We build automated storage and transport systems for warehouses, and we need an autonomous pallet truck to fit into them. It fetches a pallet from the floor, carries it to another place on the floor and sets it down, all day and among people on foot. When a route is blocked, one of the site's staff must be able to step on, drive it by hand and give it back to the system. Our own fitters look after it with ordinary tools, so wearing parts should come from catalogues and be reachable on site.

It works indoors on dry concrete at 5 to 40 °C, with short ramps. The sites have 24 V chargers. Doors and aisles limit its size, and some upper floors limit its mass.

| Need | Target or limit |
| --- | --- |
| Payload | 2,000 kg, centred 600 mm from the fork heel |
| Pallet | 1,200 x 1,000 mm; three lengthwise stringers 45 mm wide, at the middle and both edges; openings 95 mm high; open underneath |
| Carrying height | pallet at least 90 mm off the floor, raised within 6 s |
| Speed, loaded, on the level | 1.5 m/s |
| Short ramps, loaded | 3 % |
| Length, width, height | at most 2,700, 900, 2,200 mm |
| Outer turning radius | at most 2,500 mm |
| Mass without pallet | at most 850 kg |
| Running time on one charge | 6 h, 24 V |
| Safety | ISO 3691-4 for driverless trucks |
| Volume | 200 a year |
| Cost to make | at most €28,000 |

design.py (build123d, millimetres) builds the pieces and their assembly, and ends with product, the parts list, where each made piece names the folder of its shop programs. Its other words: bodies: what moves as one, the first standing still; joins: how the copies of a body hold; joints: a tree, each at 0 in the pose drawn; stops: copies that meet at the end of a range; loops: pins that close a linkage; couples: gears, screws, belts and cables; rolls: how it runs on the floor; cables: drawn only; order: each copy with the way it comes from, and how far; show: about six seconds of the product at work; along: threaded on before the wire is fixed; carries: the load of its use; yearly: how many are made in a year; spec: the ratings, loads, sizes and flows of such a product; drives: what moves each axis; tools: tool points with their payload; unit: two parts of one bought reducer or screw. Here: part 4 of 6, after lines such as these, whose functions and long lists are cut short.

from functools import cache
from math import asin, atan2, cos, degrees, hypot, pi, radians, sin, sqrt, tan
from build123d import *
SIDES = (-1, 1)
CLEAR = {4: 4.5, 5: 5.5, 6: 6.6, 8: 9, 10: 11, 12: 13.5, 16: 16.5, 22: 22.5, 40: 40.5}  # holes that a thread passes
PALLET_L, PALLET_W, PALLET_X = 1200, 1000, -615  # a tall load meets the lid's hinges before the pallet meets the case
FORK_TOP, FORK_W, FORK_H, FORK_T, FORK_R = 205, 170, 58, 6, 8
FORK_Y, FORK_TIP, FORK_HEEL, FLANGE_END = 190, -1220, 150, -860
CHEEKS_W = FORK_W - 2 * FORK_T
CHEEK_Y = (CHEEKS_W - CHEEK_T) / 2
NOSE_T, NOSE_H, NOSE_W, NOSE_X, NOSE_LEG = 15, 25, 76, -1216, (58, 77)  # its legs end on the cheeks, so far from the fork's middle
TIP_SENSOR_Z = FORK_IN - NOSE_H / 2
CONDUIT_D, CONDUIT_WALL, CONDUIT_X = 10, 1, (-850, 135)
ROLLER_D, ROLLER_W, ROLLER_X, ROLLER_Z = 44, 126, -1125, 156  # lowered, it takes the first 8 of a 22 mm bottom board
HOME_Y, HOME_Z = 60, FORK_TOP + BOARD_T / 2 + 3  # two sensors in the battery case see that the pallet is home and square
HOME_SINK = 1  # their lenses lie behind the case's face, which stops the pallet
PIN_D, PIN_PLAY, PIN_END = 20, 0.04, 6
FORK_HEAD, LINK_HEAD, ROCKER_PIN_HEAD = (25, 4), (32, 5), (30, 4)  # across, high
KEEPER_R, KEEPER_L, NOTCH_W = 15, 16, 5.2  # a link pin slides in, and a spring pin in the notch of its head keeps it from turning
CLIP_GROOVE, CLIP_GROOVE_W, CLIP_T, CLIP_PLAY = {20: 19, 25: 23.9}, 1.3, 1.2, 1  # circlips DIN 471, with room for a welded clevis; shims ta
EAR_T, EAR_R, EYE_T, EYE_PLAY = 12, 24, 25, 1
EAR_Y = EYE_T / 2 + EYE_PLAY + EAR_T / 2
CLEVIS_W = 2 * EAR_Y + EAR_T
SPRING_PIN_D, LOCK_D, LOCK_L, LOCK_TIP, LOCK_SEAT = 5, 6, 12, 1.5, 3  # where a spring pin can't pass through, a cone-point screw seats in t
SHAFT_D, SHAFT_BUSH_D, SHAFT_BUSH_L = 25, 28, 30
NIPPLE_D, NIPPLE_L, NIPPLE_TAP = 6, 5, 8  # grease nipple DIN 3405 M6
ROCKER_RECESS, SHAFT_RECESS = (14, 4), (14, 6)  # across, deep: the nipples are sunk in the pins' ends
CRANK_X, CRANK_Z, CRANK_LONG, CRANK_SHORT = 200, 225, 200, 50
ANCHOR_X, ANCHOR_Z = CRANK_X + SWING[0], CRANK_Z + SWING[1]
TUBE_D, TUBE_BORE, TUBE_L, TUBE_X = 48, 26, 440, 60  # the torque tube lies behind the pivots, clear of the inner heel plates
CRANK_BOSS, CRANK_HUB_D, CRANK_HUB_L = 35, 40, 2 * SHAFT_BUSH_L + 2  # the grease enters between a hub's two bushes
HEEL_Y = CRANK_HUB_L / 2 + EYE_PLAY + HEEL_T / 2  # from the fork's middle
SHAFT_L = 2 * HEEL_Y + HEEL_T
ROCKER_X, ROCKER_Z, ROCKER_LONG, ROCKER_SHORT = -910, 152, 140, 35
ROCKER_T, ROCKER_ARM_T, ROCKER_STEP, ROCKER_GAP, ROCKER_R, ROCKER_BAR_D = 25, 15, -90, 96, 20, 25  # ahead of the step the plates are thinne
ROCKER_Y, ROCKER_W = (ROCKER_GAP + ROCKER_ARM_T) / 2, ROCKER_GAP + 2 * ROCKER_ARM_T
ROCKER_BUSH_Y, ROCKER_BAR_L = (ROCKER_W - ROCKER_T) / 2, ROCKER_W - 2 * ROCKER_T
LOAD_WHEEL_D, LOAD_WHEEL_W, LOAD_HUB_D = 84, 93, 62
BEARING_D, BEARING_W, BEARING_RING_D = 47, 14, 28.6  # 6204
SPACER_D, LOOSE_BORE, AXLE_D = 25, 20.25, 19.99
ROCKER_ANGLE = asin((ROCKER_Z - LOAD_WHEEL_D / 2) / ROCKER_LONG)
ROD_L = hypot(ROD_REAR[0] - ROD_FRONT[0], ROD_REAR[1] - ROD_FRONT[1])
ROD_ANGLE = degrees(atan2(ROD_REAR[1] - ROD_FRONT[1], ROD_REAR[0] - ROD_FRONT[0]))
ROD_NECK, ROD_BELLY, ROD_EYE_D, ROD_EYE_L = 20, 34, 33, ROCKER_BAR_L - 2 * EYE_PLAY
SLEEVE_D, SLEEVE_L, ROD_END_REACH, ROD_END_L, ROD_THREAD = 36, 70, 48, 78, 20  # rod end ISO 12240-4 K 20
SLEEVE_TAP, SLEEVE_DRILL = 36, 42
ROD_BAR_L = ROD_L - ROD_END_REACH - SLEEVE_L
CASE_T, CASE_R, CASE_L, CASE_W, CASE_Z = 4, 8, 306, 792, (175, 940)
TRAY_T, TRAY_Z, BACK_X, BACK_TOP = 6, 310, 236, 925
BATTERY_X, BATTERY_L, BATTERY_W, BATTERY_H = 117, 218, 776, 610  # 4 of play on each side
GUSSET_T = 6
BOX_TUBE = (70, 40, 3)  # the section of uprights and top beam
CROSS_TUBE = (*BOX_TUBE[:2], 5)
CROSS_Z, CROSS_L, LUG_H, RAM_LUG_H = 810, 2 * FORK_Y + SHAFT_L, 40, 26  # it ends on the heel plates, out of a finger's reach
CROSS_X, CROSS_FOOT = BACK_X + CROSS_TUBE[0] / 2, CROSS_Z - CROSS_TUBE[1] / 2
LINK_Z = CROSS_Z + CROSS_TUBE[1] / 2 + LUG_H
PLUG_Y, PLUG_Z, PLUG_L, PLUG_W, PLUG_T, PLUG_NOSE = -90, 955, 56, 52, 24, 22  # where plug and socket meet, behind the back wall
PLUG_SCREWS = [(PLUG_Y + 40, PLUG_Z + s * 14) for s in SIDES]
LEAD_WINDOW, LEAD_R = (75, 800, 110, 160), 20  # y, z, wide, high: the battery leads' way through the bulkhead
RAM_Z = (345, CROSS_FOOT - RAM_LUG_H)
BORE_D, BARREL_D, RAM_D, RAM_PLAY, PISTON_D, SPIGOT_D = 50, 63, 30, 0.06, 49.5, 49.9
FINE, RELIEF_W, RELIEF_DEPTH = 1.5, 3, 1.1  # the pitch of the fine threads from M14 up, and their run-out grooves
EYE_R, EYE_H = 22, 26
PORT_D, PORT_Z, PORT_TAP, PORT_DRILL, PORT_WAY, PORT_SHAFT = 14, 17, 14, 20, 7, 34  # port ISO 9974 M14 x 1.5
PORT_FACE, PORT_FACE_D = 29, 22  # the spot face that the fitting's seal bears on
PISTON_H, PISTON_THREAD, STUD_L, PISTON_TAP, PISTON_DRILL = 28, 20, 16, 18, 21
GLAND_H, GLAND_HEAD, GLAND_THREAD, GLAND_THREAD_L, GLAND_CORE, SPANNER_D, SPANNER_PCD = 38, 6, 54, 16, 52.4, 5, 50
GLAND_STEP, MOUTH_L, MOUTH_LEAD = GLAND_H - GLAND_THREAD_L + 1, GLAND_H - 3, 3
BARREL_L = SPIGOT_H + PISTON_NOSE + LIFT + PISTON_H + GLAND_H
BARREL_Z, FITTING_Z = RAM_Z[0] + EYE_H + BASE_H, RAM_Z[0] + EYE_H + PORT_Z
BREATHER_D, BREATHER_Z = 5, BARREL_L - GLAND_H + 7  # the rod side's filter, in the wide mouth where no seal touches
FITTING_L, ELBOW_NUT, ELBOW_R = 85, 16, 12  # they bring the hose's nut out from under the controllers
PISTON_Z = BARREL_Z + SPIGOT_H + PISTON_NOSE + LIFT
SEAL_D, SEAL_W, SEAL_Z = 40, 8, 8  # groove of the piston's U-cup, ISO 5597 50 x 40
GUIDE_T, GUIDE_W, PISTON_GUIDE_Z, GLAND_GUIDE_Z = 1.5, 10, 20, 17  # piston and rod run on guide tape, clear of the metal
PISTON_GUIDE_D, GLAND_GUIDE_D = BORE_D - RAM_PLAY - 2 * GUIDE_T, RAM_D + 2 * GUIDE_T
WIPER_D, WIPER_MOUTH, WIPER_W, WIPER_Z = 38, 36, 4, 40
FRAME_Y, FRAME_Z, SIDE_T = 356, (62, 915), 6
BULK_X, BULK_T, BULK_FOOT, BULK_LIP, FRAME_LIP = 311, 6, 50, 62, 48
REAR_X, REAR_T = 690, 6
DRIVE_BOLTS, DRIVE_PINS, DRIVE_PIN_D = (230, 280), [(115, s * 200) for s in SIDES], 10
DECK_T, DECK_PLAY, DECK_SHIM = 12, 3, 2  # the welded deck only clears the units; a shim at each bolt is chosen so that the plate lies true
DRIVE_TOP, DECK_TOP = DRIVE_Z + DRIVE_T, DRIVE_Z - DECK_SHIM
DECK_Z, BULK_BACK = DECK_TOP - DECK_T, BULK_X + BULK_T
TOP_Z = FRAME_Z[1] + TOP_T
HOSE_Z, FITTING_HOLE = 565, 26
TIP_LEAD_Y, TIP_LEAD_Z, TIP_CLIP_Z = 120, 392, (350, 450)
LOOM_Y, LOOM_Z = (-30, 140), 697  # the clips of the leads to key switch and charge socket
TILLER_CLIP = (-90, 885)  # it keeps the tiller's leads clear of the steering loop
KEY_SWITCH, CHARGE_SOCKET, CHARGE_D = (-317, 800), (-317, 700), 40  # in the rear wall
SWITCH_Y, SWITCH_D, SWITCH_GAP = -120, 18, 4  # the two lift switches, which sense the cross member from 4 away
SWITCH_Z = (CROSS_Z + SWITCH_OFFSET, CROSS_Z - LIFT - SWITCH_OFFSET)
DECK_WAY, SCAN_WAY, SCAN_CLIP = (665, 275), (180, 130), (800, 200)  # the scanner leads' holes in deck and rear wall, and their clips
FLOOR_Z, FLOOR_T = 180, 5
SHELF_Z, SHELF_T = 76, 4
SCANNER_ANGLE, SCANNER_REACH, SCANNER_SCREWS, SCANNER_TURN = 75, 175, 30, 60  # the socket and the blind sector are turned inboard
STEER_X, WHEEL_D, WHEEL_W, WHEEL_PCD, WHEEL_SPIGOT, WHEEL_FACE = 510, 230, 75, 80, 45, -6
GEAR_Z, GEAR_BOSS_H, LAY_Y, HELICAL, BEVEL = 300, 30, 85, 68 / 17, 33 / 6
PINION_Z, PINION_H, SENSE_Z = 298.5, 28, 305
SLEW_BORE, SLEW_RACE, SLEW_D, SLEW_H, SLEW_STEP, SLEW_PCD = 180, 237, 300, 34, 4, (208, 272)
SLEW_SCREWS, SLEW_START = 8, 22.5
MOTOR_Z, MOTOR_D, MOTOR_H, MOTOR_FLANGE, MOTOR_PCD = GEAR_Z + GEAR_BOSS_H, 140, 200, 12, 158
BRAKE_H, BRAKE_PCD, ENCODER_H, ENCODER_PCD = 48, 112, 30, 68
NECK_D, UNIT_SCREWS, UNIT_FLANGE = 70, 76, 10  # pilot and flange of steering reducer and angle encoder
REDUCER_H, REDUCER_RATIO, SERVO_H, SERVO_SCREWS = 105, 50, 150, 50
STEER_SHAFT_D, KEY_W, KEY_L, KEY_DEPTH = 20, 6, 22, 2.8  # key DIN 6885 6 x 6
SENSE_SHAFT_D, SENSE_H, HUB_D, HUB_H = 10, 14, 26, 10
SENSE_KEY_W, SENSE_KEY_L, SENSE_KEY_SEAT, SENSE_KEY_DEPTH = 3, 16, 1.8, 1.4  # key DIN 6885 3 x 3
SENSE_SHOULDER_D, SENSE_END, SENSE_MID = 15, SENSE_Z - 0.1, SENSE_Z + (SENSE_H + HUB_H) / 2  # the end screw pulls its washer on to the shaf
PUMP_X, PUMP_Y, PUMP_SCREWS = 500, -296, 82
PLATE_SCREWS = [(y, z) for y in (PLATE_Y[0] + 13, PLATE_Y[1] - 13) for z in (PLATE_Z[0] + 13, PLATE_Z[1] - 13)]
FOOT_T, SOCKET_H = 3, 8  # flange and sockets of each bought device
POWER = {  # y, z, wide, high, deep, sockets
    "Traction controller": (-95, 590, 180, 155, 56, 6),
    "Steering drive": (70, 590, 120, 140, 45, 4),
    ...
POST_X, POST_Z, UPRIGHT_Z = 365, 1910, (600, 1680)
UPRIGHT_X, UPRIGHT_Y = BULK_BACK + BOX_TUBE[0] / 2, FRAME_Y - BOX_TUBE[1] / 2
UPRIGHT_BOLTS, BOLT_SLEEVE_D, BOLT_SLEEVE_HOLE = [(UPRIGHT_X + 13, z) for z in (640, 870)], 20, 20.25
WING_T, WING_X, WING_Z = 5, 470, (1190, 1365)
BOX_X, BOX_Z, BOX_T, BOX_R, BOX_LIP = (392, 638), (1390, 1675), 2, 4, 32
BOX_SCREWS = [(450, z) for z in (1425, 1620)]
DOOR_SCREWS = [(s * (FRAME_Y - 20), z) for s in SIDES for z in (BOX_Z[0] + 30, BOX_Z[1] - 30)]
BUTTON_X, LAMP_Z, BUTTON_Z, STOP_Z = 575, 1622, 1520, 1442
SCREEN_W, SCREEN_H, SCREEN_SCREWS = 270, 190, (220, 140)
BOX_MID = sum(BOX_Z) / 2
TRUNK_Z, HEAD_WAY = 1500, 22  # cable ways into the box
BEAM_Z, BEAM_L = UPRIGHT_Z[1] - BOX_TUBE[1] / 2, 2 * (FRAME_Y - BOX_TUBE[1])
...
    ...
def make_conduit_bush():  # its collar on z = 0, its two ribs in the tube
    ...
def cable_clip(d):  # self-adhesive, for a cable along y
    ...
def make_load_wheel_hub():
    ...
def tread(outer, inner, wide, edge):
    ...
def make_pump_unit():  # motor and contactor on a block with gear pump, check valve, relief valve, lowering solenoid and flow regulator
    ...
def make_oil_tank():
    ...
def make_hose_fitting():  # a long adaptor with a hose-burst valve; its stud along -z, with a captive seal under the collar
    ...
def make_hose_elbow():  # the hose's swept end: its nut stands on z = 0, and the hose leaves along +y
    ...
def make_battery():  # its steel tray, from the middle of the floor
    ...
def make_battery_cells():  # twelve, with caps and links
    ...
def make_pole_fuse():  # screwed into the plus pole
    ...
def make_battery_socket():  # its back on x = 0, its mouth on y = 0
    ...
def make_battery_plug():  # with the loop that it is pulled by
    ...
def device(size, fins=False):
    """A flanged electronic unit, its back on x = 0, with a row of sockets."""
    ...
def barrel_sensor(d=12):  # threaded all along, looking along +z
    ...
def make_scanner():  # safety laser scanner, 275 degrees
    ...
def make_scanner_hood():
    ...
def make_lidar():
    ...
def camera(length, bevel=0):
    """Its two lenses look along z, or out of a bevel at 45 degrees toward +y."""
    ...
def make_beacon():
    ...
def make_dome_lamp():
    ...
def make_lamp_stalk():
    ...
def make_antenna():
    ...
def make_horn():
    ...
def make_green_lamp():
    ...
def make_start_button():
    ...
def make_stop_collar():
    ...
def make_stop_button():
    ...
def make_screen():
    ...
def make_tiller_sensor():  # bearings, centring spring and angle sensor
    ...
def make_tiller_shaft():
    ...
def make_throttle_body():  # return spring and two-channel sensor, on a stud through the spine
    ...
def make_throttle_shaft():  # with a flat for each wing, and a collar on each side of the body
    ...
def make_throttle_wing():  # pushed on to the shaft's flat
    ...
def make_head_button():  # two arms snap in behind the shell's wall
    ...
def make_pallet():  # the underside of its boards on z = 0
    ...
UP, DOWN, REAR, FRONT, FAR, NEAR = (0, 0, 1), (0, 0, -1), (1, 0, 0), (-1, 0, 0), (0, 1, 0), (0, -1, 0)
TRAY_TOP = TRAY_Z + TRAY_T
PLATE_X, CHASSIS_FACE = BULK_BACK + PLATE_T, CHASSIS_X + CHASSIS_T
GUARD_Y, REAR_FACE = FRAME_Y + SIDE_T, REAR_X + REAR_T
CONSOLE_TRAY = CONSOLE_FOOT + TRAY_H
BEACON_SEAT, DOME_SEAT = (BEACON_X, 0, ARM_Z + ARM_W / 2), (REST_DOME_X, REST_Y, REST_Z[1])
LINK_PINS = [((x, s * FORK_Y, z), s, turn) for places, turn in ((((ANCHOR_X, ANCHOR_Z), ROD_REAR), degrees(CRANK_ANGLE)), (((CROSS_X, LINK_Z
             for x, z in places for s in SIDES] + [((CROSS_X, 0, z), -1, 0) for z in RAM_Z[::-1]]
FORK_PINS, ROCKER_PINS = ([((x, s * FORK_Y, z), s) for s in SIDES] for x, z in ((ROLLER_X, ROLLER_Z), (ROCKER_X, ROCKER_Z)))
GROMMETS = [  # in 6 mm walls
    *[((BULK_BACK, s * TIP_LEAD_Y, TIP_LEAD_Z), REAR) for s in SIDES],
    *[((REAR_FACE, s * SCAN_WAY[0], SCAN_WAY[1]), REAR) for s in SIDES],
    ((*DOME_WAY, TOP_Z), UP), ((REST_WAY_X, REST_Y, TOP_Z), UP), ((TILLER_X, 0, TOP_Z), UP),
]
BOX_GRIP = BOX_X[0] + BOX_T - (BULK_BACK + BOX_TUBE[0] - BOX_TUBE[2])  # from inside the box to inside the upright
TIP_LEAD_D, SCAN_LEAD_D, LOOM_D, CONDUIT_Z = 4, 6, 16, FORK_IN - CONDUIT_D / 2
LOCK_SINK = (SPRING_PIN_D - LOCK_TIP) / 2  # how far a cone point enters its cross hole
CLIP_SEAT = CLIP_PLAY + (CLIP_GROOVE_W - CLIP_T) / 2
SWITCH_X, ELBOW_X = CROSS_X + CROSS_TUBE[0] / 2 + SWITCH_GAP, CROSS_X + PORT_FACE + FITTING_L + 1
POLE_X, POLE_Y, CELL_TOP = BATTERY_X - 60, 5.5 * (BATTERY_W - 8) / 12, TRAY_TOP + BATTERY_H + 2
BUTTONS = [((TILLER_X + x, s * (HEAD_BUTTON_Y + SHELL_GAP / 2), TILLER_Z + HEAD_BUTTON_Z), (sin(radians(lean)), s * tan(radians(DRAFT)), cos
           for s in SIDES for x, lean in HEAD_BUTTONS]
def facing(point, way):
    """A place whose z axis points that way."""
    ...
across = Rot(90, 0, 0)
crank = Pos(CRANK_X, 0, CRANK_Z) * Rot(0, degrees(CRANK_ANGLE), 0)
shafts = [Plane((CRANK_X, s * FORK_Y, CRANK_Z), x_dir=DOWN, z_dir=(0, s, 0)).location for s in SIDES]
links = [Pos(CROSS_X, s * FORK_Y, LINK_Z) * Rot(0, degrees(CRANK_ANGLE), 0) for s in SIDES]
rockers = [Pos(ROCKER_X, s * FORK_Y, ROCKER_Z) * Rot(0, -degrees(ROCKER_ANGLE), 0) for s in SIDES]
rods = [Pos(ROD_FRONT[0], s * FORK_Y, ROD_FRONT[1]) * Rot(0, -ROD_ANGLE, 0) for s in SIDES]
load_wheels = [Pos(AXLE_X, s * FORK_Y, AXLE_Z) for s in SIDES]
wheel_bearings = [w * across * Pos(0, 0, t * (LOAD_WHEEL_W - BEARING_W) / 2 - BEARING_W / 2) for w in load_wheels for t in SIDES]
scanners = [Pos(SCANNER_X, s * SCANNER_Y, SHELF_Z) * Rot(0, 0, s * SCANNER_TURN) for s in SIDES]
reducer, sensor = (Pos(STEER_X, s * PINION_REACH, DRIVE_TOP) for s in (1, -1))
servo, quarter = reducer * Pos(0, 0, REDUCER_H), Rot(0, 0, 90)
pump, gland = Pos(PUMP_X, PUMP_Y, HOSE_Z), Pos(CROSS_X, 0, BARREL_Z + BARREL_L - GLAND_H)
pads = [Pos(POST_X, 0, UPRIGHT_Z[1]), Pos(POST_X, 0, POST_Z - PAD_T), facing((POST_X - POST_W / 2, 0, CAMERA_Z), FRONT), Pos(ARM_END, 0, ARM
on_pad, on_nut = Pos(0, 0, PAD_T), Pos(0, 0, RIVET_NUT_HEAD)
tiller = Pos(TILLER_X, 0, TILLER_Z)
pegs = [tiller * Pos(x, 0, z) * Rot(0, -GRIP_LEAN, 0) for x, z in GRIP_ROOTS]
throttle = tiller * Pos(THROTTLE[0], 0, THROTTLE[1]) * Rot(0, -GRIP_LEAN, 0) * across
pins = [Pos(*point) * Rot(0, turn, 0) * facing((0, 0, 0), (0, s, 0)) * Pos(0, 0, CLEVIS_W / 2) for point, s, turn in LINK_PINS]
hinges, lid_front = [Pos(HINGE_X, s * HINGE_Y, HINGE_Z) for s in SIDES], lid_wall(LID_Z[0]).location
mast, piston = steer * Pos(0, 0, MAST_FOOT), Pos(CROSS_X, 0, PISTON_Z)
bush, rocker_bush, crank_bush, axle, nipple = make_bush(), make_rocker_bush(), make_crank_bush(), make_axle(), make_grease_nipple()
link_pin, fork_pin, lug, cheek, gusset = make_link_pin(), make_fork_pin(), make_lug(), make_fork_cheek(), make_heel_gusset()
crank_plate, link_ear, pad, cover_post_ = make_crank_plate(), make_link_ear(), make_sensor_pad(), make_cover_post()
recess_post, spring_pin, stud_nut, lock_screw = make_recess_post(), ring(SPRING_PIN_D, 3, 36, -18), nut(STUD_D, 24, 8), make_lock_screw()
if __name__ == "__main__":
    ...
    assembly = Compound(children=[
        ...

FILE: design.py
        sensor * quarter * Pos(SENSE_SHAFT_D / 2 - SENSE_KEY_SEAT, 0, SENSE_MID - DRIVE_TOP) * parallel_key(SENSE_KEY_W, SENSE_KEY_L),  # Encoder key-1
        sensor * facing((0, 0, SENSE_END - DRIVE_TOP), DOWN) * ring(20, 4.3, 1.5),  # Encoder washer-1
        sensor * facing((0, 0, SENSE_END - DRIVE_TOP - 1.5), DOWN) * cap_screw(4, 10),  # Encoder screw-3
        *[unit * Pos(x, y, UNIT_FLANGE) * cap_screw(6, 20) for unit in (reducer, sensor) for x, y in square(UNIT_SCREWS)],  # Unit screw

        pump * make_pump_unit(),  # Pump unit-1
        pump * make_oil_tank(),  # Oil tank-1
        *[facing((PUMP_X + s * PUMP_SCREWS / 2, -GUARD_Y, HOSE_Z), NEAR) * cap_screw(10, 20) for s in SIDES],  # Pump screw
        Pos(BULK_BACK, 0, 0) * make_controller_plate(),  # Controller plate-1
        *[facing((PLATE_X, y, z), REAR) * cap_screw(6, 12) for y, z in PLATE_SCREWS],  # Plate screw
        Pos(PLATE_X, *POWER["Traction controller"][:2]) * device(POWER["Traction controller"], fins=True),  # Traction controller-1
        Pos(PLATE_X, *POWER["Steering drive"][:2]) * device(POWER["Steering drive"], fins=True),  # Steering drive-1
        Pos(PLATE_X, *POWER["Main contactor"][:2]) * device(POWER["Main contactor"]),  # Main contactor-1
        Pos(PLATE_X, *POWER["Safety contactor"][:2]) * device(POWER["Safety contactor"]),  # Safety contactor-1
        Pos(PLATE_X, *POWER["Precharge resistor"][:2]) * device(POWER["Precharge resistor"]),  # Precharge resistor-1
        Pos(PLATE_X, *POWER["Main fuse"][:2]) * device(POWER["Main fuse"]),  # Main fuse-1
        Pos(PLATE_X, *POWER["Pump fuse"][:2]) * device(POWER["Pump fuse"]),  # Pump fuse-1
        Pos(PLATE_X, *POWER["Steering fuse"][:2]) * device(POWER["Steering fuse"]),  # Steering fuse-1
        Pos(PLATE_X, *POWER["Converter"][:2]) * device(POWER["Converter"], fins=True),  # Converter-1
        Pos(PLATE_X, *POWER["Safety controller"][:2]) * device(POWER["Safety controller"]),  # Safety controller-1
        *[facing((PLATE_X + FOOT_T, y, z), REAR) * cap_screw(5, 8) for size in POWER.values() for y, z in device_screws(*size)],  # Device screw
        *[facing((SWITCH_X, SWITCH_Y, z), FRONT) * barrel_sensor(SWITCH_D) for z in SWITCH_Z],  # Lift switch
        *[facing((BULK_BACK, SWITCH_Y, z), REAR) * nut(SWITCH_D, 24, 4) for z in SWITCH_Z],  # Switch nut
        *[facing(point, way) * grommet(BULK_T) for point, way in GROMMETS],  # Grommet
        *[Pos(DECK_WAY[0], s * DECK_WAY[1], DECK_TOP) * grommet(DECK_T) for s in SIDES],  # Deck grommet
        facing((BULK_X, *LEAD_WINDOW[:2]), FRONT) * oblong_grommet(*LEAD_WINDOW[2:], BULK_T),  # Window grommet-1
        *[facing((BULK_BACK, y, LOOM_Z), REAR) * quarter * cable_clip(LOOM_D) for y in LOOM_Y],  # Loom clip
        facing((BULK_BACK, *TILLER_CLIP), REAR) * quarter * cable_clip(LOOM_D),  # Loom clip-3
        *[place * make_scanner() for place in scanners],  # Scanner
        *[place * make_scanner_hood() for place in scanners],  # Scanner hood
        *[place * facing((t * SCANNER_SCREWS, 0, -SHELF_T), DOWN) * button_screw(5, 10) for place in scanners for t in SIDES],  # Scanner screw
        *[facing((SCAN_CLIP[0], s * SCAN_CLIP[1], FLOOR_Z - FLOOR_T), DOWN) * quarter * cable_clip(SCAN_LEAD_D) for s in SIDES],  # Scanner clip

        Pos(0, 0, 0) * make_battery_case(),  # Battery case-1
        Pos(0, 0, 0) * make_battery_tray(),  # Battery tray-1
        *[Pos(0, s * FORK_Y, FORK_TOP) * make_fork() for s in SIDES],  # Fork
        *[Pos(ROCKER_X, s * FORK_Y + t * CHEEK_Y, ROCKER_Z) * cheek for s in SIDES for t in SIDES],  # Fork cheek
        *[Pos(NOSE_X, s * FORK_Y, TIP_SENSOR_Z) * make_fork_nose() for s in SIDES],  # Fork nose
        *[Pos(0, s * TIP_LEAD_Y, CONDUIT_Z) * make_fork_conduit() for s in SIDES],  # Fork conduit
        *[facing((x, s * TIP_LEAD_Y, CONDUIT_Z), way) * make_conduit_bush() for s in SIDES for x, way in zip(CONDUIT_X, (FRONT, REAR))],  # Conduit bush
        *[Pos(0, s * FORK_Y + t * (FORK_W + GUSSET_T) / 2, 0) * gusset for s in SIDES for t in SIDES],  # Heel gusset
        *[Pos(CRANK_X, s * (FORK_Y + HEEL_Y), CRANK_Z) * make_heel_plate() for s in SIDES],  # Heel plate
        *[Pos(CRANK_X, s * (FORK_Y - HEEL_Y), CRANK_Z) * make_inner_heel_plate() for s in SIDES],  # Inner heel plate
        Pos(CROSS_X, 0, CROSS_Z) * make_cross_member(),  # Cross member-1
        *[facing((CROSS_X, s * CROSS_L / 2, CROSS_Z), (0, s, 0)) * tube_cap(*CROSS_TUBE) for s in SIDES],  # Cross cap
        *[Pos(CROSS_X, s * FORK_Y + t * EAR_Y, LINK_Z) * lug for s in SIDES for t in SIDES],  # Lug
        *[Pos(CROSS_X, t * EAR_Y, RAM_Z[1]) * Rot(180, 0, 0) * make_cylinder_lug() for t in SIDES],  # Cylinder lug
        *[facing((NOSE_X + 1, s * FORK_Y, TIP_SENSOR_Z), FRONT) * barrel_sensor() for s in SIDES],  # Tip sensor
        *[facing((NOSE_X + NOSE_T, s * FORK_Y, TIP_SENSOR_Z), REAR) * nut(12, 17, 4) for s in SIDES],  # Sensor nut
        *[facing((HOME_SINK, s * HOME_Y, HOME_Z), FRONT) * barrel_sensor() for s in SIDES],  # Pallet sensor
        *[facing((CASE_T, s * HOME_Y, HOME_Z), REAR) * nut(12, 17, 4) for s in SIDES],  # Sensor nut
        *[Pos(ROLLER_X, s * FORK_Y, ROLLER_Z) * across * make_entry_roller() for s in SIDES],  # Entry roller
        *[facing((BACK_X, s * TIP_LEAD_Y, z), REAR) * cable_clip(2 * TIP_LEAD_D) for s in SIDES for z in TIP_CLIP_Z],  # Cable clip

        crank * Pos(TUBE_X, 0, 0) * across * make_torque_tube(),  # Torque tube-1
        *[crank * facing((TUBE_X, s * TUBE_L / 2, 0), (0, s, 0)) * make_torque_cap() for s in SIDES],  # Torque cap
        *[crank * Pos(0, s * FORK_Y + t * EAR_Y, 0) * crank_plate for s in SIDES for t in SIDES],  # Crank plate
        *[crank * Pos(0, s * FORK_Y, 0) * across * make_crank_hub() for s in SIDES],  # Crank hub
        *[crank * Pos(0, s * FORK_Y + t * (CRANK_HUB_L - SHAFT_BUSH_L) / 2, 0) * across * crank_bush for s in SIDES for t in SIDES],  # Crank bush
        *[place * make_crank_shaft() for place in shafts],  # Crank shaft
        *[place * Pos(0, 0, SHAFT_L / 2 - SHAFT_RECESS[1]) * nipple for place in shafts],  # Grease nipple
        *[place * make_upper_link() for place in links],  # Upper link
        *[place * make_push_rod() for place in rods],  # Push rod
        *[place * across * make_rod_eye() for place in rods],  # Rod eye
        *[place * facing((ROD_BAR_L, 0, 0), REAR) * make_rod_sleeve() for place in rods],  # Rod sleeve
        *[place * facing((ROD_L - ROD_END_REACH, 0, 0), REAR) * nut(ROD_THREAD, 30, 10) for place in rods],  # Rod nut
        *[place * Pos(ROD_L, 0, 0) * make_rod_end() for place in rods],  # Rod end
        *[place * Pos(0, -ROCKER_BUSH_Y, 0) * make_rocker_plate() for place in rockers],  # Rocker plate
        *[place * Pos(0, ROCKER_BUSH_Y, 0) * make_far_rocker_plate() for place in rockers],  # Far rocker plate
        *[place * Pos(-ROCKER_LONG / 2, 0, 4) * across * make_rocker_bar() for place in rockers],  # Rocker bar
        *[place * Pos(0, t * ROCKER_BUSH_Y, 0) * across * rocker_bush for place in rockers for t in SIDES],  # Rocker bush
        *[place * seat * across * axle for place in rockers for seat in (Pos(0, 0, ROCKER_SHORT), Pos(-ROCKER_LONG, 0, 0) * Rot(0, 90, 0))],  # Axle
        *[place * Pos(-ROCKER_LONG, t * ROCKER_Y, 0) * spring_pin for place in rockers for t in SIDES],  # Spring pin
        *[place * facing((AXLE_D / 2 - LOCK_SINK, t * ROCKER_Y, ROCKER_SHORT), REAR) * lock_screw for place in rockers for t in SIDES],  # Lock screw
        *[facing((CRANK_X, s * (FORK_Y + HEEL_Y), CRANK_Z - (SHAFT_D - PIN_PLAY) / 2 + LOCK_SINK), DOWN) * lock_screw for s in SIDES],  # Lock screw
        *[w * across * make_load_wheel_hub() for w in load_wheels],  # Load wheel hub
        *[w * tread(LOAD_WHEEL_D, LOAD_HUB_D, LOAD_WHEEL_W, 3) for w in load_wheels],  # Load tread
        *[place * ring(BEARING_RING_D, PIN_D, BEARING_W) for place in wheel_bearings],  # Bearing inner ring
        *[place * ring(BEARING_D, BEARING_RING_D + 0.6, BEARING_W) for place in wheel_bearings],  # Bearing outer ring
        *[w * across * make_bearing_spacer() for w in load_wheels],  # Bearing spacer
        *[w * facing((0, t * LOAD_WHEEL_W / 2, 0), (0, t, 0)) * ring(28, PIN_D + 0.1, (ROCKER_GAP - LOAD_WHEEL_W) / 2) for w in load_wheels for t in SIDES],  # Wheel shim
        *[Pos(ANCHOR_X, s * FORK_Y, ANCHOR_Z) * across * bush for s in SIDES],  # Bush
        *[place * Pos(x, 0, 0) * across * bush for place in links for x in (0, CRANK_LONG)],  # Bush
        *[place * Pos(0, t * (ROD_EYE_L - EYE_T) / 2, 0) * across * bush for place in rods for t in SIDES],  # Bush
        *[Pos(CROSS_X, 0, z) * across * bush for z in RAM_Z],  # Bush
        *[place * link_pin for place in pins],  # Link pin
        *[place * Pos(-KEEPER_R, 0, 0) * ring(SPRING_PIN_D, 3, KEEPER_L, -EAR_T) for place in pins],  # Keeper pin
        *[place * ring(28, PIN_D + 0.1, CLIP_PLAY, -CLEVIS_W - CLIP_PLAY) for place in pins],  # Pin shim
        *[facing(point, (0, s, 0)) * Pos(0, 0, CHEEKS_W / 2) * fork_pin for point, s in FORK_PINS],  # Fork pin
        *[facing(point, (0, -s, 0)) * Pos(0, 0, CLEVIS_W / 2 + CLIP_SEAT) * circlip(PIN_D) for point, s, _ in LINK_PINS],  # Circlip
        *[facing(point, (0, -s, 0)) * Pos(0, 0, CHEEKS_W / 2 + CLIP_SEAT) * circlip(PIN_D) for point, s in FORK_PINS],  # Circlip
        *[facing(point, (0, s, 0)) * Pos(0, 0, CHEEKS_W / 2) * make_rocker_pin() for point, s in ROCKER_PINS],  # Rocker pin
        *[facing(point, (0, -s, 0)) * Pos(0, 0, CHEEKS_W / 2 + CLIP_SEAT) * circlip(SHAFT_D) for point, s in ROCKER_PINS],  # Rocker circlip
        *[facing(point, (0, way, 0)) * Pos(0, 0, CHEEKS_W / 2 + end - ROCKER_RECESS[1]) * nipple for point, s in ROCKER_PINS for way, end in ((s, ROCKER_PIN_HEAD[1]), (-s, PIN_END))],  # Grease nipple

        Pos(CROSS_X, 0, RAM_Z[0]) * make_cylinder_eye(),  # Cylinder eye-1
        Pos(CROSS_X, 0, RAM_Z[1]) * Rot(180, 0, 0) * make_cylinder_eye(),  # Cylinder eye-2
        Pos(CROSS_X, 0, RAM_Z[0] + EYE_H) * quarter * make_cylinder_base(),  # Cylinder base-1
        Pos(CROSS_X, 0, BARREL_Z) * quarter * make_barrel(),  # Barrel-1
        gland * make_gland(),  # Gland-1
        piston * make_piston(),  # Piston-1
        Pos(CROSS_X, 0, PISTON_Z + PISTON_H) * make_piston_rod(),  # Piston rod-1
        piston * Pos(0, 0, SEAL_Z) * make_bore_seal(),  # Bore seal-1
        piston * Pos(0, 0, PISTON_GUIDE_Z) * guide_tape(PISTON_GUIDE_D),  # Piston guide-1
        gland * Pos(0, 0, GLAND_GUIDE_Z) * guide_tape(RAM_D),  # Rod guide-1
        gland * Pos(0, 0, WIPER_Z) * make_wiper(),  # Wiper-1
        facing((CROSS_X, BARREL_D / 2, BARREL_Z + BREATHER_Z), FAR) * make_breather(),  # Breather-1
        facing((CROSS_X + PORT_FACE, 0, FITTING_Z), REAR) * make_hose_fitting(),  # Hose fitting-1
        facing((ELBOW_X, 0, FITTING_Z), REAR) * make_hose_elbow(),  # Hose elbow-1

        Pos(BATTERY_X, 0, TRAY_TOP) * make_battery(),  # Battery-1
        Pos(BATTERY_X, 0, TRAY_TOP) * make_battery_cells(),  # Battery cells-1
        Pos(POLE_X, -POLE_Y, CELL_TOP) * make_pole_fuse(),  # Pole fuse-1
        Pos(BACK_X, PLUG_Y, PLUG_Z) * make_battery_socket(),  # Battery socket-1
        Pos(BACK_X, PLUG_Y, PLUG_Z) * make_battery_plug(),  # Battery plug-1
        *[facing((BACK_X + PLUG_T, y, z), REAR) * cap_screw(6, 30) for y, z in PLUG_SCREWS],  # Plug screw
        Pos(0, 0, LID_Z[0]) * make_battery_lid(),  # Battery lid-1
        *[Pos(LID_REST_X, s * CASE_W / 2, 0) * Rot(0, 0, -90 * s) * make_lid_rest() for s in SIDES],  # Lid rest
        *[place * make_hinge_leaf() for place in hinges],  # Hinge leaf
        *[place * make_hinge_flap() for place in hinges],  # Hinge flap
        *[facing((-HINGE_T, y, z), FRONT) * button_screw(6, 8) for y, z in HINGE_SCREWS],  # Hinge screw
        *[lid_front * Pos(u, v, 0) * ring(COVER_SLEEVE_D, CLEAR[6], WALL) for u, v in LID_SCREWS],  # Lid sleeve
        *[lid_front * Pos(u, v, WALL) * flange_screw(10) for u, v in LID_SCREWS],  # Lid screw
        Pos(PALLET_X, 0, FORK_TOP) * make_pallet(),  # Pallet-1

        *[Pos(UPRIGHT_X, s * UPRIGHT_Y, 0) * make_upright() for s in SIDES],  # Upright
        *[Pos(x, s * UPRIGHT_Y, z) * across * make_bolt_sleeve() for s in SIDES for x, z in UPRIGHT_BOLTS],  # Bolt sleeve
        Pos(UPRIGHT_X, 0, BEAM_Z) * make_top_beam(),  # Top beam-1
        *[Pos(0, s * (FRAME_Y + WING_T / 2), 0) * make_wing() for s in SIDES],  # Wing
        *[Pos(UPRIGHT_X, s * UPRIGHT_Y, UPRIGHT_Z[1]) * tube_cap(*BOX_TUBE) for s in SIDES],  # Tube cap
        *[facing((x, s * GUARD_Y, z), (0, s, 0)) * cap_screw(12, 65) for s in SIDES for x, z in UPRIGHT_BOLTS],  # Portal bolt
        *[facing((x, s * (FRAME_Y - BOX_TUBE[1]), z), (0, -s, 0)) * make_portal_nut() for s in SIDES for x, z in UPRIGHT_BOLTS],  # Portal nut
        *[place * pad for place in pads],  # Sensor pad
        Pos(POST_X, 0, 0) * make_sensor_post(),  # Sensor post-1
        Pos(ARM_END, 0, ARM_Z) * make_sensor_arm(),  # Sensor arm-1
        pads[1] * on_pad * make_lidar(),  # Lidar-1
        pads[2] * on_pad * camera(84, bevel=30),  # Pallet camera-1
        pads[3] * on_pad * camera(116),  # Obstacle camera-1
        *[place * on_pad * Pos(x, y, FOOT_T) * cap_screw(5, 8) for place in pads[1:] for x, y in square(PAD_SCREWS)],  # Sensor screw
        *[Pos(*seat) * make_rivet_nut() for seat in (BEACON_SEAT, DOME_SEAT)],  # Rivet nut
        Pos(*BEACON_SEAT) * on_nut * make_beacon(),  # Beacon-1

        Pos(0, 0, 0) * make_box_shell(),  # Box shell-1
        *[Pos(0, 0, z) * make_box_plate() for z in (BOX_Z[0], BOX_Z[1] - BOX_T)],  # Box plate
        *[facing((x, s * (FRAME_Y - BOX_T), z), (0, -s, 0)) * clinch_nut(6, 8.7, 11, 4) for s in SIDES for x, z in BOX_SCREWS],  # Box nut
        *[facing((x, s * (FRAME_Y + WING_T), z), (0, s, 0)) * button_screw(6, 12) for s in SIDES for x, z in BOX_SCREWS],  # Box screw
        *[facing((BOX_X[1] - BOX_T, y, z), FRONT) * clinch_nut(5, 6.4, 8.7, 2) for y, z in DOOR_SCREWS],  # Door nut
        Pos(BOX_X[1], 0, 0) * make_box_door(),  # Box door-1
        *[facing((BOX_X[1] + BOX_T, y, z), REAR) * button_screw(5, 8) for y, z in DOOR_SCREWS],  # Door screw
        Pos(BOX_X[1] + BOX_T, 0, BOX_MID) * make_screen(),  # Screen-1
        *[facing((BOX_X[1], y, z), FRONT) * cap_screw(4, 8) for y, z in square(SCREEN_SCREWS, 0, BOX_MID)],  # Screen screw
        *[facing((BOX_X[0], y, z), REAR) * ring(STANDOFF_D, 5, BOX_T + CHASSIS_GAP) for y, z in CHASSIS_SCREWS],  # Chassis standoff
        Pos(CHASSIS_X, 0, 0) * make_chassis_plate(),  # Chassis plate-1
        *[facing((CHASSIS_FACE, y, z), REAR) * button_screw(5, 12) for y, z in CHASSIS_SCREWS],  # Chassis screw
        Pos(CHASSIS_FACE, *BRAIN["Computer"][:2]) * device(BRAIN["Computer"], fins=True),  # Computer-1
        Pos(CHASSIS_FACE, *BRAIN["Network switch"][:2]) * device(BRAIN["Network switch"]),  # Network switch-1
        Pos(CHASSIS_FACE, *BRAIN["Terminal block"][:2]) * device(BRAIN["Terminal block"]),  # Terminal block-1
        *[facing((CHASSIS_FACE + FOOT_T, y, z), REAR) * cap_screw(5, 8) for size in BRAIN.values() for y, z in device_screws(*size)],  # Device screw
        *[facing((CHASSIS_X, y, z), REAR) * ring(4.2, 3, CHASSIS_T + PCB_GAP) for y, z in square(PCB_SCREWS, PCB_Y, BOX_MID)],  # Board standoff
        facing((CHASSIS_FACE + PCB_GAP, PCB_Y, BOX_MID), REAR) * make_lamp_board(),  # Lamp board-1
        *[facing((CHASSIS_FACE + PCB_GAP + PCB_T, y, z), REAR) * cap_screw(3, 8) for y, z in square(PCB_SCREWS, PCB_Y, BOX_MID)],  # Board screw
        *[facing((BUTTON_X, s * FRAME_Y, LAMP_Z), (0, s, 0)) * make_green_lamp() for s in SIDES],  # Green lamp
        *[facing((BUTTON_X, s * FRAME_Y, BUTTON_Z), (0, s, 0)) * make_start_button() for s in SIDES],  # Start button
        *[facing((BUTTON_X, s * FRAME_Y, STOP_Z), (0, s, 0)) * make_stop_collar() for s in SIDES],  # Stop collar
        *[facing((BUTTON_X, s * FRAME_Y, STOP_Z), (0, s, 0)) * make_stop_button() for s in SIDES],  # Stop button
        *[facing((BUTTON_X, s * (FRAME_Y - BOX_T), z), (0, -s, 0)) * nut(22, 27, 5) for s in SIDES for z in (LAMP_Z, BUTTON_Z, STOP_Z)],  # Panel nut
        facing((REAR_X, *KEY_SWITCH), FRONT) * nut(22, 27, 5),  # Panel nut-7
        *[facing((BOX_X[0] + BOX_T, s * UPRIGHT_Y, TRUNK_Z), REAR) * grommet(BOX_GRIP) for s in SIDES],  # Box grommet
        Pos(*BOX_STUD, BOX_Z[1]) * make_antenna(),  # Antenna-1
        facing((*BOX_STUD, BOX_Z[0]), DOWN) * make_horn(),  # Horn-1
        facing((*BOX_STUD, BOX_Z[1] - BOX_T), DOWN) * stud_nut,  # Stud nut-1
        Pos(*BOX_STUD, BOX_Z[0] + BOX_T) * stud_nut,  # Stud nut-2

        Pos(0, -GUARD_Y - RIM_GAP, 0) * across * make_side_guard(),  # Side guard-1
        Pos(0, GUARD_Y + RIM_GAP, 0) * Rot(-90, 0, 0) * make_far_guard(),  # Far guard-1
        *[facing((x, s * GUARD_Y, z), (0, s, 0)) * cover_post_ for s in SIDES for x, z in GUARD_SCREWS],  # Cover post
        *[facing((x, s * GUARD_Y, z), (0, s, 0)) * recess_post for s in SIDES for x, z in RECESS_SCREWS],  # Recess post
        *[facing((x, s * (GUARD_Y + POST_L + SPIGOT_L), z), (0, s, 0)) * flange_screw(40) for s in SIDES for x, z in GUARD_SCREWS],  # Cover screw
        *[facing((x, s * (GUARD_Y + RECESS_POST_L + SPIGOT_L), z), (0, s, 0)) * flange_screw(30) for s in SIDES for x, z in RECESS_SCREWS],  # Recess screw

        Pos(0, REST_Y, 0) * make_backrest(),  # Backrest-1
        *[Pos(x, REST_Y, z) * across * make_backrest_sleeve() for x, z in REST_SCREWS],  # Backrest sleeve
        *[facing((x, FRAME_Y - REST_T, z), NEAR) * flange_screw(70) for x, z in REST_SCREWS],  # Backrest screw
        Pos(0, 0, CONSOLE_FOOT) * make_console(),  # Console-1
        *[Pos(x, y, TOP_Z) * cover_post_ for x, y in CONSOLE_SCREWS],  # Cover post
        *[Pos(x, y, CONSOLE_TRAY) * flange_screw(40) for x, y in CONSOLE_SCREWS],  # Cover screw
        Pos(*CONSOLE_DOME, CONSOLE_TRAY) * make_lamp_stalk(),  # Lamp stalk-1
        facing((*CONSOLE_DOME, CONSOLE_TRAY - CONSOLE_WALL), DOWN) * stud_nut,  # Stud nut-3
        *[place * make_dome_lamp() for place in (Pos(*CONSOLE_DOME, CONSOLE_TRAY + DOME_STALK), Pos(*DOME_SEAT) * on_nut)],  # Dome lamp
        Pos(TILLER_X, 0, TOP_Z) * make_tiller_sensor(),  # Tiller sensor-1
        Pos(TILLER_X, 0, TOP_Z) * Rot(0, 0, -90) * make_tiller_shaft(),  # Tiller shaft-1
        *[Pos(x, y, TOP_Z + TILLER_FLANGE) * cap_screw(6, 12) for x, y in square(TILLER_SCREWS, TILLER_X)],  # Top screw
        tiller * Pos(0, 0, TILLER_SEAT / 2) * Rot(0, 0, -90) * make_tiller_hub(),  # Tiller hub-1
        tiller * facing((0, -TILLER_HUB_D / 2, TILLER_SEAT / 2), NEAR) * set_screw(8, 10),  # Tiller screw-1
        tiller * make_tiller_spine(),  # Tiller spine-1
        *[place * across * make_tiller_peg() for place in pegs],  # Tiller peg
        tiller * Pos(NECK_POST[0], 0, NECK_POST[1]) * across * make_neck_post(),  # Neck post-1
        tiller * Pos(HEAD_POST[0], 0, HEAD_POST[1]) * across * make_head_post(),  # Head post-1
        *[tiller * facing((x, s * end, z), (0, s, 0)) * flange_screw(10) for s in SIDES for x, z, end in (NECK_POST, HEAD_POST)],  # Shell screw
        tiller * Pos(0, -SHELL_GAP / 2, 0) * across * make_tiller_shell(),  # Tiller shell-1
        tiller * Pos(0, SHELL_GAP / 2, 0) * Rot(-90, 0, 0) * make_far_tiller_shell(),  # Far tiller shell-1
        throttle * Pos(0, 0, SPINE_T / 2) * make_throttle_body(),  # Throttle body-1
        throttle * make_throttle_shaft(),  # Throttle shaft-1
        throttle * facing((0, 0, -SPINE_T / 2), DOWN) * nut(22, 27, 5),  # Panel nut-8
        *[throttle * facing((0, 0, s * THROTTLE_Y), (0, 0, s)) * make_throttle_wing() for s in (1, -1)],  # Throttle wing
        *[Plane(point, z_dir=way).location * make_head_button() for point, way in BUTTONS],  # Head button
        *[place * Pos(0, s * GRIP_START, 0) * Rot(0, 0, 90 - 90 * s) * make_tiller_grip() for place, s in zip(pegs[::-1], SIDES)],  # Tiller grip
        *[place * facing((0, s * GRIP_SCREW_Y, -GRIP_D / 2), DOWN) * button_screw(5, 12) for s in SIDES for place in pegs],  # Grip screw
    ])


# ---------------------------------------------------------------- product

BLACK, ORANGE, ZINC = "#17191d paint", "#c23c0c plastic", "zinc steel"
S235, S355, ALLOY = "mild steel S235", "structural steel S355", "alloy steel 42CrMo4"
HAND = {1: "near", 2: "far"}


def of(name, first=1, last=None):
    """The copies of a piece from first to last."""
    return [f"{name}-{k}" for k in range(first, (last or first) + 1)]


def pair(name, k):
    """The two copies of a piece on the near (1) or far (2) side."""
    return of(name, 2 * k - 1, 2 * k)


def ones(*names):
    return [f"{name}-1" for name in names]


def made(material, finish, *names, **more):
    return {name: {"folder": name.lower().replace(" ", "_"), "material": material, "finish": finish, **more} for name in names}


def unit(name, **parts):
    """The parts of one bought unit, each as (finish, grams) and, if it has any, its threads."""
    return {part.replace("_", " "): {"bought": name, "finish": p[0], "grams": p[1], **({"threads": p[2]} if p[2:] else {})} for part, p in parts.items()}


def thread(male, d, start, way, length, pitch=None):
    return {"male": male, "d": d, "pitch": pitch or PITCH[d], "from": list(start), "to": [a + b * length for a, b in zip(start, way)]}


def tapped(d, places, z, way, depth):
    return [thread(False, d, (x, y, z), way, depth) for x, y in places]


def stud(d=STUD_D, length=14, pitch=1.5):
    return [thread(True, d, (0, 0, 0), DOWN, length, pitch)]


def joined(how, others, base):
    return [[copy, base, how] for copy in others]


def put(copies, way=UP, travel=150):
    return {"put": copies if isinstance(copies, list) else [copies], "from": list(way), "travel": travel}


def lead(copies, *path):
    """Puts copies in by several straight moves, given from their place outward."""
    return {"put": copies if isinstance(copies, list) else [copies], "path": [list(move) for move in path]}


def group(name, first, *steps):
    return {"group": name, "steps": [{"put": first if isinstance(first, list) else [first]}, *steps]}


def hinge(name, on, moves, at, axis=FAR, **more):
    return {"name": name, "type": "hinge", "on": on, "moves": moves, "at": list(at), "axis": list(axis), **more}


def pinned(pin, clip, side, travel=70):
    """A headed pin goes in from one side, and its circlip from the other; a link pin gets its shim first."""
    shim = [put(f"Pin shim-{clip}", (0, -side, 0), 15)] if clip <= len(LINK_PINS) else []
    return [put(pin, (0, side, 0), travel), *shim, put(f"Circlip-{clip}", (0, -side, 0), 15)]


def keepers(*numbers, travel=20):
    """The keepers of these link pins are driven in."""
    return [put(f"Keeper pin-{n}", (0, LINK_PINS[n - 1][1], 0), travel) for n in numbers]


def fork_steps(k, s):
    """Builds one fork's rod, rocker and load wheel, and pins them in."""
    side, out, inward = HAND[k], (0, s, 0), (0, -s, 0)
    along = (cos(radians(ROD_ANGLE)), 0, sin(radians(ROD_ANGLE)))
    arm = (cos(ROCKER_ANGLE), 0, sin(ROCKER_ANGLE))
    tip, under = tuple(-v for v in arm), (arm[2], 0, -arm[0])
    bushes, eyes, shims, nipples = pair("Rocker bush", k), pair("Bush", k + 3), pair("Wheel shim", k), pair("Grease nipple", k + 1)
    bearings = [[f"Bearing inner ring-{n}", f"Bearing outer ring-{n}"] for n in (2 * k - 1, 2 * k)]
    return [
        lead(f"Conduit bush-{2 * k - 1}", (-12, 0, 0), (0, 40 * s, 0), (0, 0, -90)), lead(f"Conduit bush-{2 * k}", (24, 0, 0), (0, 0, -90)),
        group(f"{side} rod", f"Push rod-{k}", put(f"Rod eye-{k}", FRONT, 60), put(f"Rod sleeve-{k}", along, 60), put(eyes[0], NEAR, 40), put(eyes[1], FAR, 40),
              put(f"Rod nut-{k}", along, 40), put(f"Rod end-{k}", along, 60)),
        group(f"{side} load wheel", [f"Load wheel hub-{k}", f"Load tread-{k}"], put(bearings[0], FAR, 30), put(f"Bearing spacer-{k}", NEAR, 100),
              put(bearings[1], NEAR, 30)),
        group(f"{side} rocker", f"Rocker bar-{k}", put(f"Rocker plate-{k}", NEAR, 30), put(f"Far rocker plate-{k}", FAR, 30),
              put(bushes[0], NEAR, 30), put(bushes[1], FAR, 30), put(f"@{side} rod", UP, 80), put(f"Axle-{2 * k - 1}", out, 140), put(pair("Lock screw", k), arm, 30),
              put(f"@{side} load wheel", tip, 100), put(shims, tip, 70), put(f"Axle-{2 * k}", out, 140), put(pair("Spring pin", k), under, 50)),
        put(f"@{side} rocker", DOWN, 120), put(f"Rocker pin-{k}", out, 180), put(f"Rocker circlip-{k}", inward, 15), put(nipples[0], out, 15), put(nipples[1], inward, 15),
        *pinned(f"Link pin-{2 + k}", 2 + k, s),
        put(f"Entry roller-{k}", DOWN, 80), *pinned(f"Fork pin-{k}", 10 + k, s, 180), put(f"Tip sensor-{k}", FRONT, 50),
        lead(f"Sensor nut-{k}", (30, 0, 0), (0, 0, -80)),
    ]


GEARBOX = "bevel-helical wheel gearbox 22:1 for 1500 kg wheel load"
REDUCER = "planetary reducer 80, 50:1, 110 N m"
POWER_SCREWS = sum(len(device_screws(*size)) for size in POWER.values())
BRAIN_SCREWS = sum(len(device_screws(*size)) for size in BRAIN.values())

pieces = {
    **made(S355, BLACK, "Deck", "Drive plate", "Bulkhead", "Crank lug", "Cylinder ear", "Link ear", "Castor plate", "Fork", "Fork cheek", "Fork nose", "Heel plate",
           "Inner heel plate", "Heel gusset", "Cross member", "Lug", "Cylinder lug", "Torque tube", "Crank plate", "Crank hub", "Upper link", "Push rod", "Rod eye",
           "Rocker plate", "Far rocker plate", "Rocker bar", "Tiller spine", "Stop block"),
    **made(S355, "blackened steel", "Steering dog"),
    **made(S355, BLACK, "Rod sleeve", threads=[thread(False, ROD_THREAD, (0, 0, SLEEVE_L), DOWN, SLEEVE_TAP, FINE)]),
    **made(S235, BLACK, "Rear wall", "Side plate", "Floor plate", "Bumper skirt", "Bumper rib", "Bumper stay", "Bumper lug", "Scanner arm", "Scanner shelf", "Top plate",
           "Battery case", "Battery tray", "Fork conduit", "Upright", "Bolt sleeve", "Top beam", "Wing", "Sensor pad", "Sensor post", "Sensor arm", "Cable mast", "Clamp bracket"),
    **made("steel DC01", BLACK, "Service panel", "Box shell", "Box plate"),
    **made("steel DC01", "#55575a paint", "Box door"),
    **made("aluminium 5052-H32", "aluminium", "Controller plate", "Chassis plate"),
    **made(ALLOY, "blackened steel", "Crank shaft", "Link pin", "Fork pin", "Rocker pin", "Axle", "Steering pinion"),
    **made("steel C45", "blackened steel", "Ring gear"),
    **made(S235, ZINC, "Bearing spacer", "Backrest sleeve"),
    **made("acetal (POM)", "white plastic", "Entry roller", "Encoder pinion"),
    **made(S355, BLACK, "Cylinder eye", "Cylinder base"),
    **made(S355, BLACK, "Barrel", threads=[thread(False, GLAND_THREAD, (0, 0, BARREL_L), DOWN, GLAND_THREAD_L, FINE)]),
    **made("ductile iron", "blackened steel", "Gland", threads=[thread(True, GLAND_THREAD, (0, 0, GLAND_STEP), UP, GLAND_H - RELIEF_W - GLAND_STEP, FINE)]),
    **made("ductile iron", "steel", "Piston", threads=[thread(False, PISTON_THREAD, (0, 0, PISTON_H), DOWN, PISTON_TAP, FINE)]),
    **made(S355, "chrome", "Piston rod", threads=[thread(True, PISTON_THREAD, (0, 0, -RELIEF_W), DOWN, STUD_L - RELIEF_W, FINE)]),
    **made("ABS", ORANGE, "Side guard", "Far guard"),
    **made("ABS", "#17191d plastic", "Battery lid", "Lid rest", "Console", "Tiller shell", "Far tiller shell"),
    **made("aluminium 6061-T6", "aluminium", "Cover post", "Recess post"),
    **made("HDPE", "#14161b plastic", "Backrest"),
    **made(S235, BLACK, "Tiller hub", "Tiller peg", "Neck post", "Head post", "Tiller grip"),
    **made("rubber EPDM", "#57534c plastic", "Bumper rim"),
    **made("rubber EPDM", "#353033 plastic", "Floor mat"),
    **made("FR4", "green plastic", "Lamp board"),

    **{name: {"bought": size} for size, names in {
        "ISO4762 M3x8": ["Board screw"], "ISO4762 M4x8": ["Screen screw"], "ISO4762 M4x10": ["Encoder screw"], "ISO4762 M4x16": ["Servo screw"],
        "ISO4762 M5x8": ["Device screw", "Sensor screw"], "ISO4762 M6x12": ["Top screw", "Plate screw"], "ISO4762 M6x16": ["Pinion screw"], "ISO4762 M6x35": ["Clamp screw"],
        "ISO4762 M6x20": ["Unit screw"], "ISO4762 M6x25": ["Motor screw"], "ISO4762 M6x30": ["Plug screw"], "ISO4762 M6x65": ["Brake screw"],
        "ISO4762 M10x20": ["Castor screw", "Pump screw"], "ISO4762 M10x25": ["Wheel screw"], "ISO4762 M10x35": ["Deck screw"],
        "ISO4762 M10x70": ["Ring screw"], "ISO4762 M10x90": ["Dog screw"], "ISO4762 M12x30": ["Drive bolt"], "ISO4762 M12x65": ["Portal bolt"],
        "ISO4026 M8x10": ["Tiller screw"], "ISO4017 M8x50": ["Levelling bolt"], "ISO4032 M8": ["Levelling nut"], "ISO7380 M8x20": ["Bumper screw"],
        "ISO7380 M5x8": ["Door screw"], "ISO7380 M5x10": ["Scanner screw"], "ISO7380 M5x12": ["Chassis screw", "Grip screw"], "ISO7380 M6x8": ["Panel screw", "Hinge screw"],
        "ISO7380 M6x12": ["Box screw"], "ISO7040 M12": ["Portal nut"], "ISO4035 M16x1.5": ["Stud nut"], "ISO4035 M20x1.5": ["Rod nut"],
        "CLINCH M6": ["Box nut"], "CLINCH M5": ["Door nut"], "STANDOFF M5x14": ["Chassis standoff"], "STANDOFF M3x16": ["Board standoff"],
        "BEARING 6204": ["Bearing inner ring", "Bearing outer ring"],  # sealed on both sides (2RS)
    }.items() for name in names},
    **{name: {"bought": f"flanged button screw ISO 7380-2 M6 x {length}", "material": "bolt steel 23MnB4", "finish": "blackened steel", "threads": stud(6, length, 1)}
       for name, length in (("Lid screw", 10), ("Shell screw", 10), ("Recess screw", 30), ("Cover screw", 40), ("Backrest screw", 70))},
    "Lid sleeve": {"bought": "spacer sleeve 6.6 x 9 x 3.5", "material": S235, "finish": ZINC},
    **{name: {"bought": f"grommet {size}", "material": "rubber EPDM", "finish": "black rubber"} for name, size in (
        ("Grommet", "20 x 6"), ("Box grommet", "20 x 10"), ("Deck grommet", "20 x 12"), ("Window grommet", "110 x 160 x 6"))},
    **{name: {"bought": f"self-adhesive cable clip {d}", "material": "PA6", "finish": "black plastic"}
       for name, d in (("Cable clip", 2 * TIP_LEAD_D), ("Scanner clip", SCAN_LEAD_D), ("Loom clip", LOOM_D))},
    "Conduit bush": {"bought": "ribbed conduit end bush 8 x 5", "material": "PA6", "finish": "black plastic"},
    **{name: {"bought": f"circlip DIN 471 {d} x 1.2", "material": "spring steel", "finish": "blackened steel", "flexible": True}
       for name, d in (("Circlip", PIN_D), ("Rocker circlip", SHAFT_D))},
    **{name: {"bought": f"spring pin ISO 8752 {d} x {length}", "material": "spring steel", "finish": "blackened steel"}
       for name, d, length in (("Spring pin", SPRING_PIN_D, 36), ("Keeper pin", SPRING_PIN_D, KEEPER_L), ("Deck pin", DRIVE_PIN_D, DRIVE_TOP - DECK_Z))},
    "Lock screw": {"bought": "cone-point set screw ISO 4027 M6 x 12", "material": "bolt steel 23MnB4", "finish": "blackened steel",
                   "threads": [thread(True, LOCK_D, (0, 0, LOCK_L), DOWN, LOCK_L - (LOCK_D - LOCK_TIP) / 2)]},
    "Bush": {"bought": "PTFE-lined wrapped bush ISO 3547 20 x 23 x 25", "material": "steel DC01", "finish": "tin"},
    **{name: {"bought": f"steel-backed wrapped bush ISO 3547 P2 25 x 28 x {length}, with grease pockets", "material": "steel DC01", "finish": "tin"}
       for name, length in (("Rocker bush", ROCKER_T), ("Crank bush", SHAFT_BUSH_L))},
    "Bore seal": {"bought": "polyurethane U-cup piston seal 50 x 40, 400 bar", "material": "TPU", "finish": "blue plastic"},
    "Wiper": {"bought": "polyurethane rod wiper 30 x 38", "material": "TPU", "finish": "blue plastic"},
    **{name: {"bought": f"PTFE guide tape 9.7 x 1.5 for {d}", "material": "PTFE", "finish": "#6b5a45 plastic", "flexible": True}
       for name, d in (("Piston guide", BORE_D), ("Rod guide", RAM_D))},
    **{name: {"bought": f"key DIN 6885 A {wide} x {wide} x {length}", "material": "steel C45", "finish": "steel"}
       for name, wide, length in (("Key", KEY_W, KEY_L), ("Encoder key", SENSE_KEY_W, SENSE_KEY_L))},
    **{name: {"bought": f"shim ring DIN 988 20 x 28 x {t}", "material": "spring steel", "finish": "steel"} for name, t in (("Wheel shim", 1.5), ("Pin shim", CLIP_PLAY))},
    **{name: {"bought": f"washer {size}", "material": S235, "finish": ZINC}
       for name, size in (("Pinion washer", "6.4 x 30 x 3"), ("Encoder washer", "4.3 x 20 x 1.5"), ("Deck shim", f"13 x 37 x {DECK_SHIM}"))},
    **{name: {"bought": f"ribbed tube plug {wide} x {high} x {wall}", "material": "HDPE", "finish": "black plastic"}
       for name, (wide, high, wall) in (("Tube cap", BOX_TUBE), ("Cross cap", CROSS_TUBE))},
    "Torque cap": {"bought": f"ribbed tube plug, round, for a bore of {TUBE_BORE}", "material": "HDPE", "finish": "black plastic"},
    "Pallet": {"bought": "pallet 1200 x 1000", "material": "pine", "finish": "pine", "prop": True},
    **unit("heavy-duty rod end ISO 12240-4 K 20, M20 x 1.5, heat-treated steel, PTFE-lined, C0 100 kN, C 75 kN", Rod_end=(ZINC, 340, [thread(True, ROD_THREAD, (-ROD_END_L, 0, 0), REAR, 47, 1.5)])),
    **unit("panel nut M22 x 1.5", Panel_nut=("black plastic", 2, [thread(False, 22, (0, 0, 0), UP, 5, 1.5)])),
    **unit("knurled blind rivet nut M16 x 1.5", Rivet_nut=(ZINC, 16, [thread(False, STUD_D, (0, 0, RIVET_NUT_HEAD), DOWN, 15 + RIVET_NUT_HEAD, FINE)])),
    **unit("lock nut M40 x 1.5", Socket_nut=("nickel", 25, [thread(False, CHARGE_D, (0, 0, 0), UP, 7, 1.5)])),
    **unit("sensor nut M12 x 1", Sensor_nut=("nickel", 4, [thread(False, 12, (0, 0, 0), UP, 4, 1)])),
    **unit("sensor nut M18 x 1", Switch_nut=("nickel", 8, [thread(False, SWITCH_D, (0, 0, 0), UP, 4, 1)])),
    **unit("sintered breather M5", Breather=("bronze", 3, stud(BREATHER_D, 4.5, PITCH[5]))),
    **unit("grease nipple DIN 3405 A M6", Grease_nipple=(ZINC, 2, stud(NIPPLE_D, NIPPLE_L, PITCH[NIPPLE_D]))),
    **unit("cable clamp, seven ways, with steel sleeves for its screws", Cable_clamp=("black plastic", 70)),
    **unit("torque hinge 2.5 N m with a stop at 110 degrees", Hinge_leaf=("black paint", 90),
           Hinge_flap=("black paint", 90, [thread(False, 6, FLAP_FACE.from_local_coords((y, FLAP_RISE)), -FLAP_FACE.z_dir, FLAP_T) for y in HINGE_HOLES])),
    **unit("long adaptor M14 x 1.5 with hose-burst valve 6 l/min, 225 bar", Hose_fitting=(ZINC, 130, stud(PORT_D, 11) + [thread(True, PORT_D, (0, 0, FITTING_L), UP, 10, FINE)])),
    **unit("swept hose end 90 degrees with swivel nut M14 x 1.5, DN6, 225 bar", Hose_elbow=(ZINC, 60, [thread(False, PORT_D, (0, 0, 0), UP, 9, FINE)])),
    **unit("polyurethane load wheel 84 x 93, 1000 kg", Load_wheel_hub=("steel", 1100), Load_tread=("#d8801e plastic", 280)),
    **unit("polyurethane drive wheel 230 x 75, 1400 kg", Drive_wheel_hub=("grey paint", 4400), Drive_tread=("#d8801e plastic", 1170)),
    **unit("sprung swivel castor 100 x 40, 400 kg", Castor_base=(ZINC, 1250), Castor_fork=(ZINC, 1400), Castor_hub=("steel", 900), Castor_tread=("#d8801e plastic", 170)),
    **unit(GEARBOX,
           Gearbox_case=("#4a4f55 paint", 14500,
                         tapped(10, RING_SCREWS, GEAR_Z, DOWN, 16) + tapped(6, circle(MOTOR_PCD, 4, 45), MOTOR_Z, DOWN, 16)),
           Wheel_shaft=("steel", 3000, [thread(False, 10, (x, WHEEL_FACE, z), FAR, 15) for x, z in circle(WHEEL_PCD, 5)]),
           Lay_shaft=("steel", 2100), Input_pinion=("steel", 220),
           Wheel_bearing=("steel", 220), Crown_bearing=("steel", 150), Lay_bearing=("steel", 110), Shaft_seal=("black rubber", 20)),
    **unit("AC traction motor 24 V 1.5 kW 2740 rpm with winding sensor", Motor_housing=("aluminium", 3400, tapped(6, circle(BRAKE_PCD, 3, 60), MOTOR_H, DOWN, 15)),
           Motor_stator=("copper", 8200), Motor_rotor=("steel", 4300), Motor_bearing=("steel", 110)),
    **unit("spring-applied brake 24 V 30 W 16 N m", Brake_magnet=("blackened steel", 2900, tapped(4, circle(ENCODER_PCD, 2, 90), BRAKE_H, DOWN, 10)),
           Brake_disc=("#6b5a45 plastic", 250)),
    **unit("two-channel safety encoder 24 V, 1024 lines, with a second output", Motor_encoder=("aluminium", 170), Encoder_hub=("steel", 40)),
    **unit("sealed four-point slewing bearing 180 x 300 x 38", Slewing_inner_ring=("steel", 4600),
           Slewing_outer_ring=("steel", 6800, tapped(10, circle(SLEW_PCD[1], SLEW_SCREWS, SLEW_START), SLEW_H, DOWN, SLEW_H))),
    **unit(REDUCER, Reducer_case=("blackened steel", 2300, tapped(4, square(SERVO_SCREWS), REDUCER_H, DOWN, 11)),
           Reducer_output=("steel", 900, tapped(6, [(0, 0)], PINION_Z + 0.5 - DRIVE_TOP, UP, 17.5)), Reducer_sun=("steel", 150)),
    **unit("servo motor 24 V 400 W 1.27 N m 3000 rpm with encoder of two outputs", Servo_housing=("black paint", 450), Servo_stator=("copper", 720), Servo_rotor=("steel", 400)),
    **unit("two-channel absolute safety encoder 58, multi-turn, CANopen Safety, PL d, 24 V", Angle_encoder=("aluminium", 700),
           Angle_shaft=("steel", 100, tapped(4, [(0, 0)], SENSE_END - DRIVE_TOP, UP, 10))),
    **unit("hydraulic power pack 24 V 1.2 kW, 3 l/min, 160 bar, with contactor, lowering valve, 3 l/min flow regulator and pressure sensor",
           Pump_unit=("#3a3d42 paint", 8400, [thread(False, 10, (s * PUMP_SCREWS / 2, -FRAME_Y - PUMP_Y, 0), FAR, 22) for s in SIDES]), Oil_tank=("white plastic", 1100)),
    **unit("traction battery 24 V 230 Ah, lead-acid, in its tray", Battery=("#c23c0c paint", 25000),
           Battery_cells=("black plastic", 160000, tapped(10, [(POLE_X - BATTERY_X, -POLE_Y)], CELL_TOP - TRAY_TOP, DOWN, 18))),
    **unit("battery pole fuse 200 A with M10 stud", Pole_fuse=("red plastic", 60, stud(10))),
    **unit("battery socket 175 A", Battery_socket=("red plastic", 170)),
    **unit("battery plug 175 A with handle", Battery_plug=("red plastic", 220)),
    **unit("AC traction controller 24 V 200 A with encoder and temperature inputs, valve and contactor outputs", Traction_controller=("#2b2e33 plastic", 1700)),
    **unit("servo drive 24 V 60 A with safe torque off", Steering_drive=("aluminium", 650)),
    **unit("main contactor 24 V 200 A with mirror contact", Main_contactor=("black plastic", 550)),
    **unit("second contactor 24 V 200 A with mirror contact", Safety_contactor=("black plastic", 550)),
    **unit("precharge resistor 10 ohm 50 W in its housing", Precharge_resistor=("aluminium", 90)),
    **unit("fuse 100 A in its holder", Pump_fuse=("black plastic", 80)),
    **unit("fuse block with slow fuses of 160 A and 15 A", Main_fuse=("black plastic", 180)),
    **unit("fuse 50 A in its holder", Steering_fuse=("black plastic", 70)),
    **unit("key switch 22 mm 24 V 15 A, off, automatic and manual", Key_switch=("nickel", 80, stud(22, 40))),
    **unit("charge socket 24 V 160 A with pilot contact and cap", Charge_socket=("black plastic", 220, stud(CHARGE_D, 24))),
    **unit("terminal block with Ethernet coupler", Terminal_block=("grey plastic", 120)),
    **unit("isolated converter 24 V to 24 V 250 W, fused", Converter=("aluminium", 700)),
    **unit("safety controller 24 V 10 W", Safety_controller=("yellow plastic", 550)),
    **unit("navigation computer 24 V 45 W with Wi-Fi", Computer=("aluminium", 1800)),
    **unit("PoE Ethernet switch 24 V 4 W", Network_switch=("#2b4a7a paint", 300)),
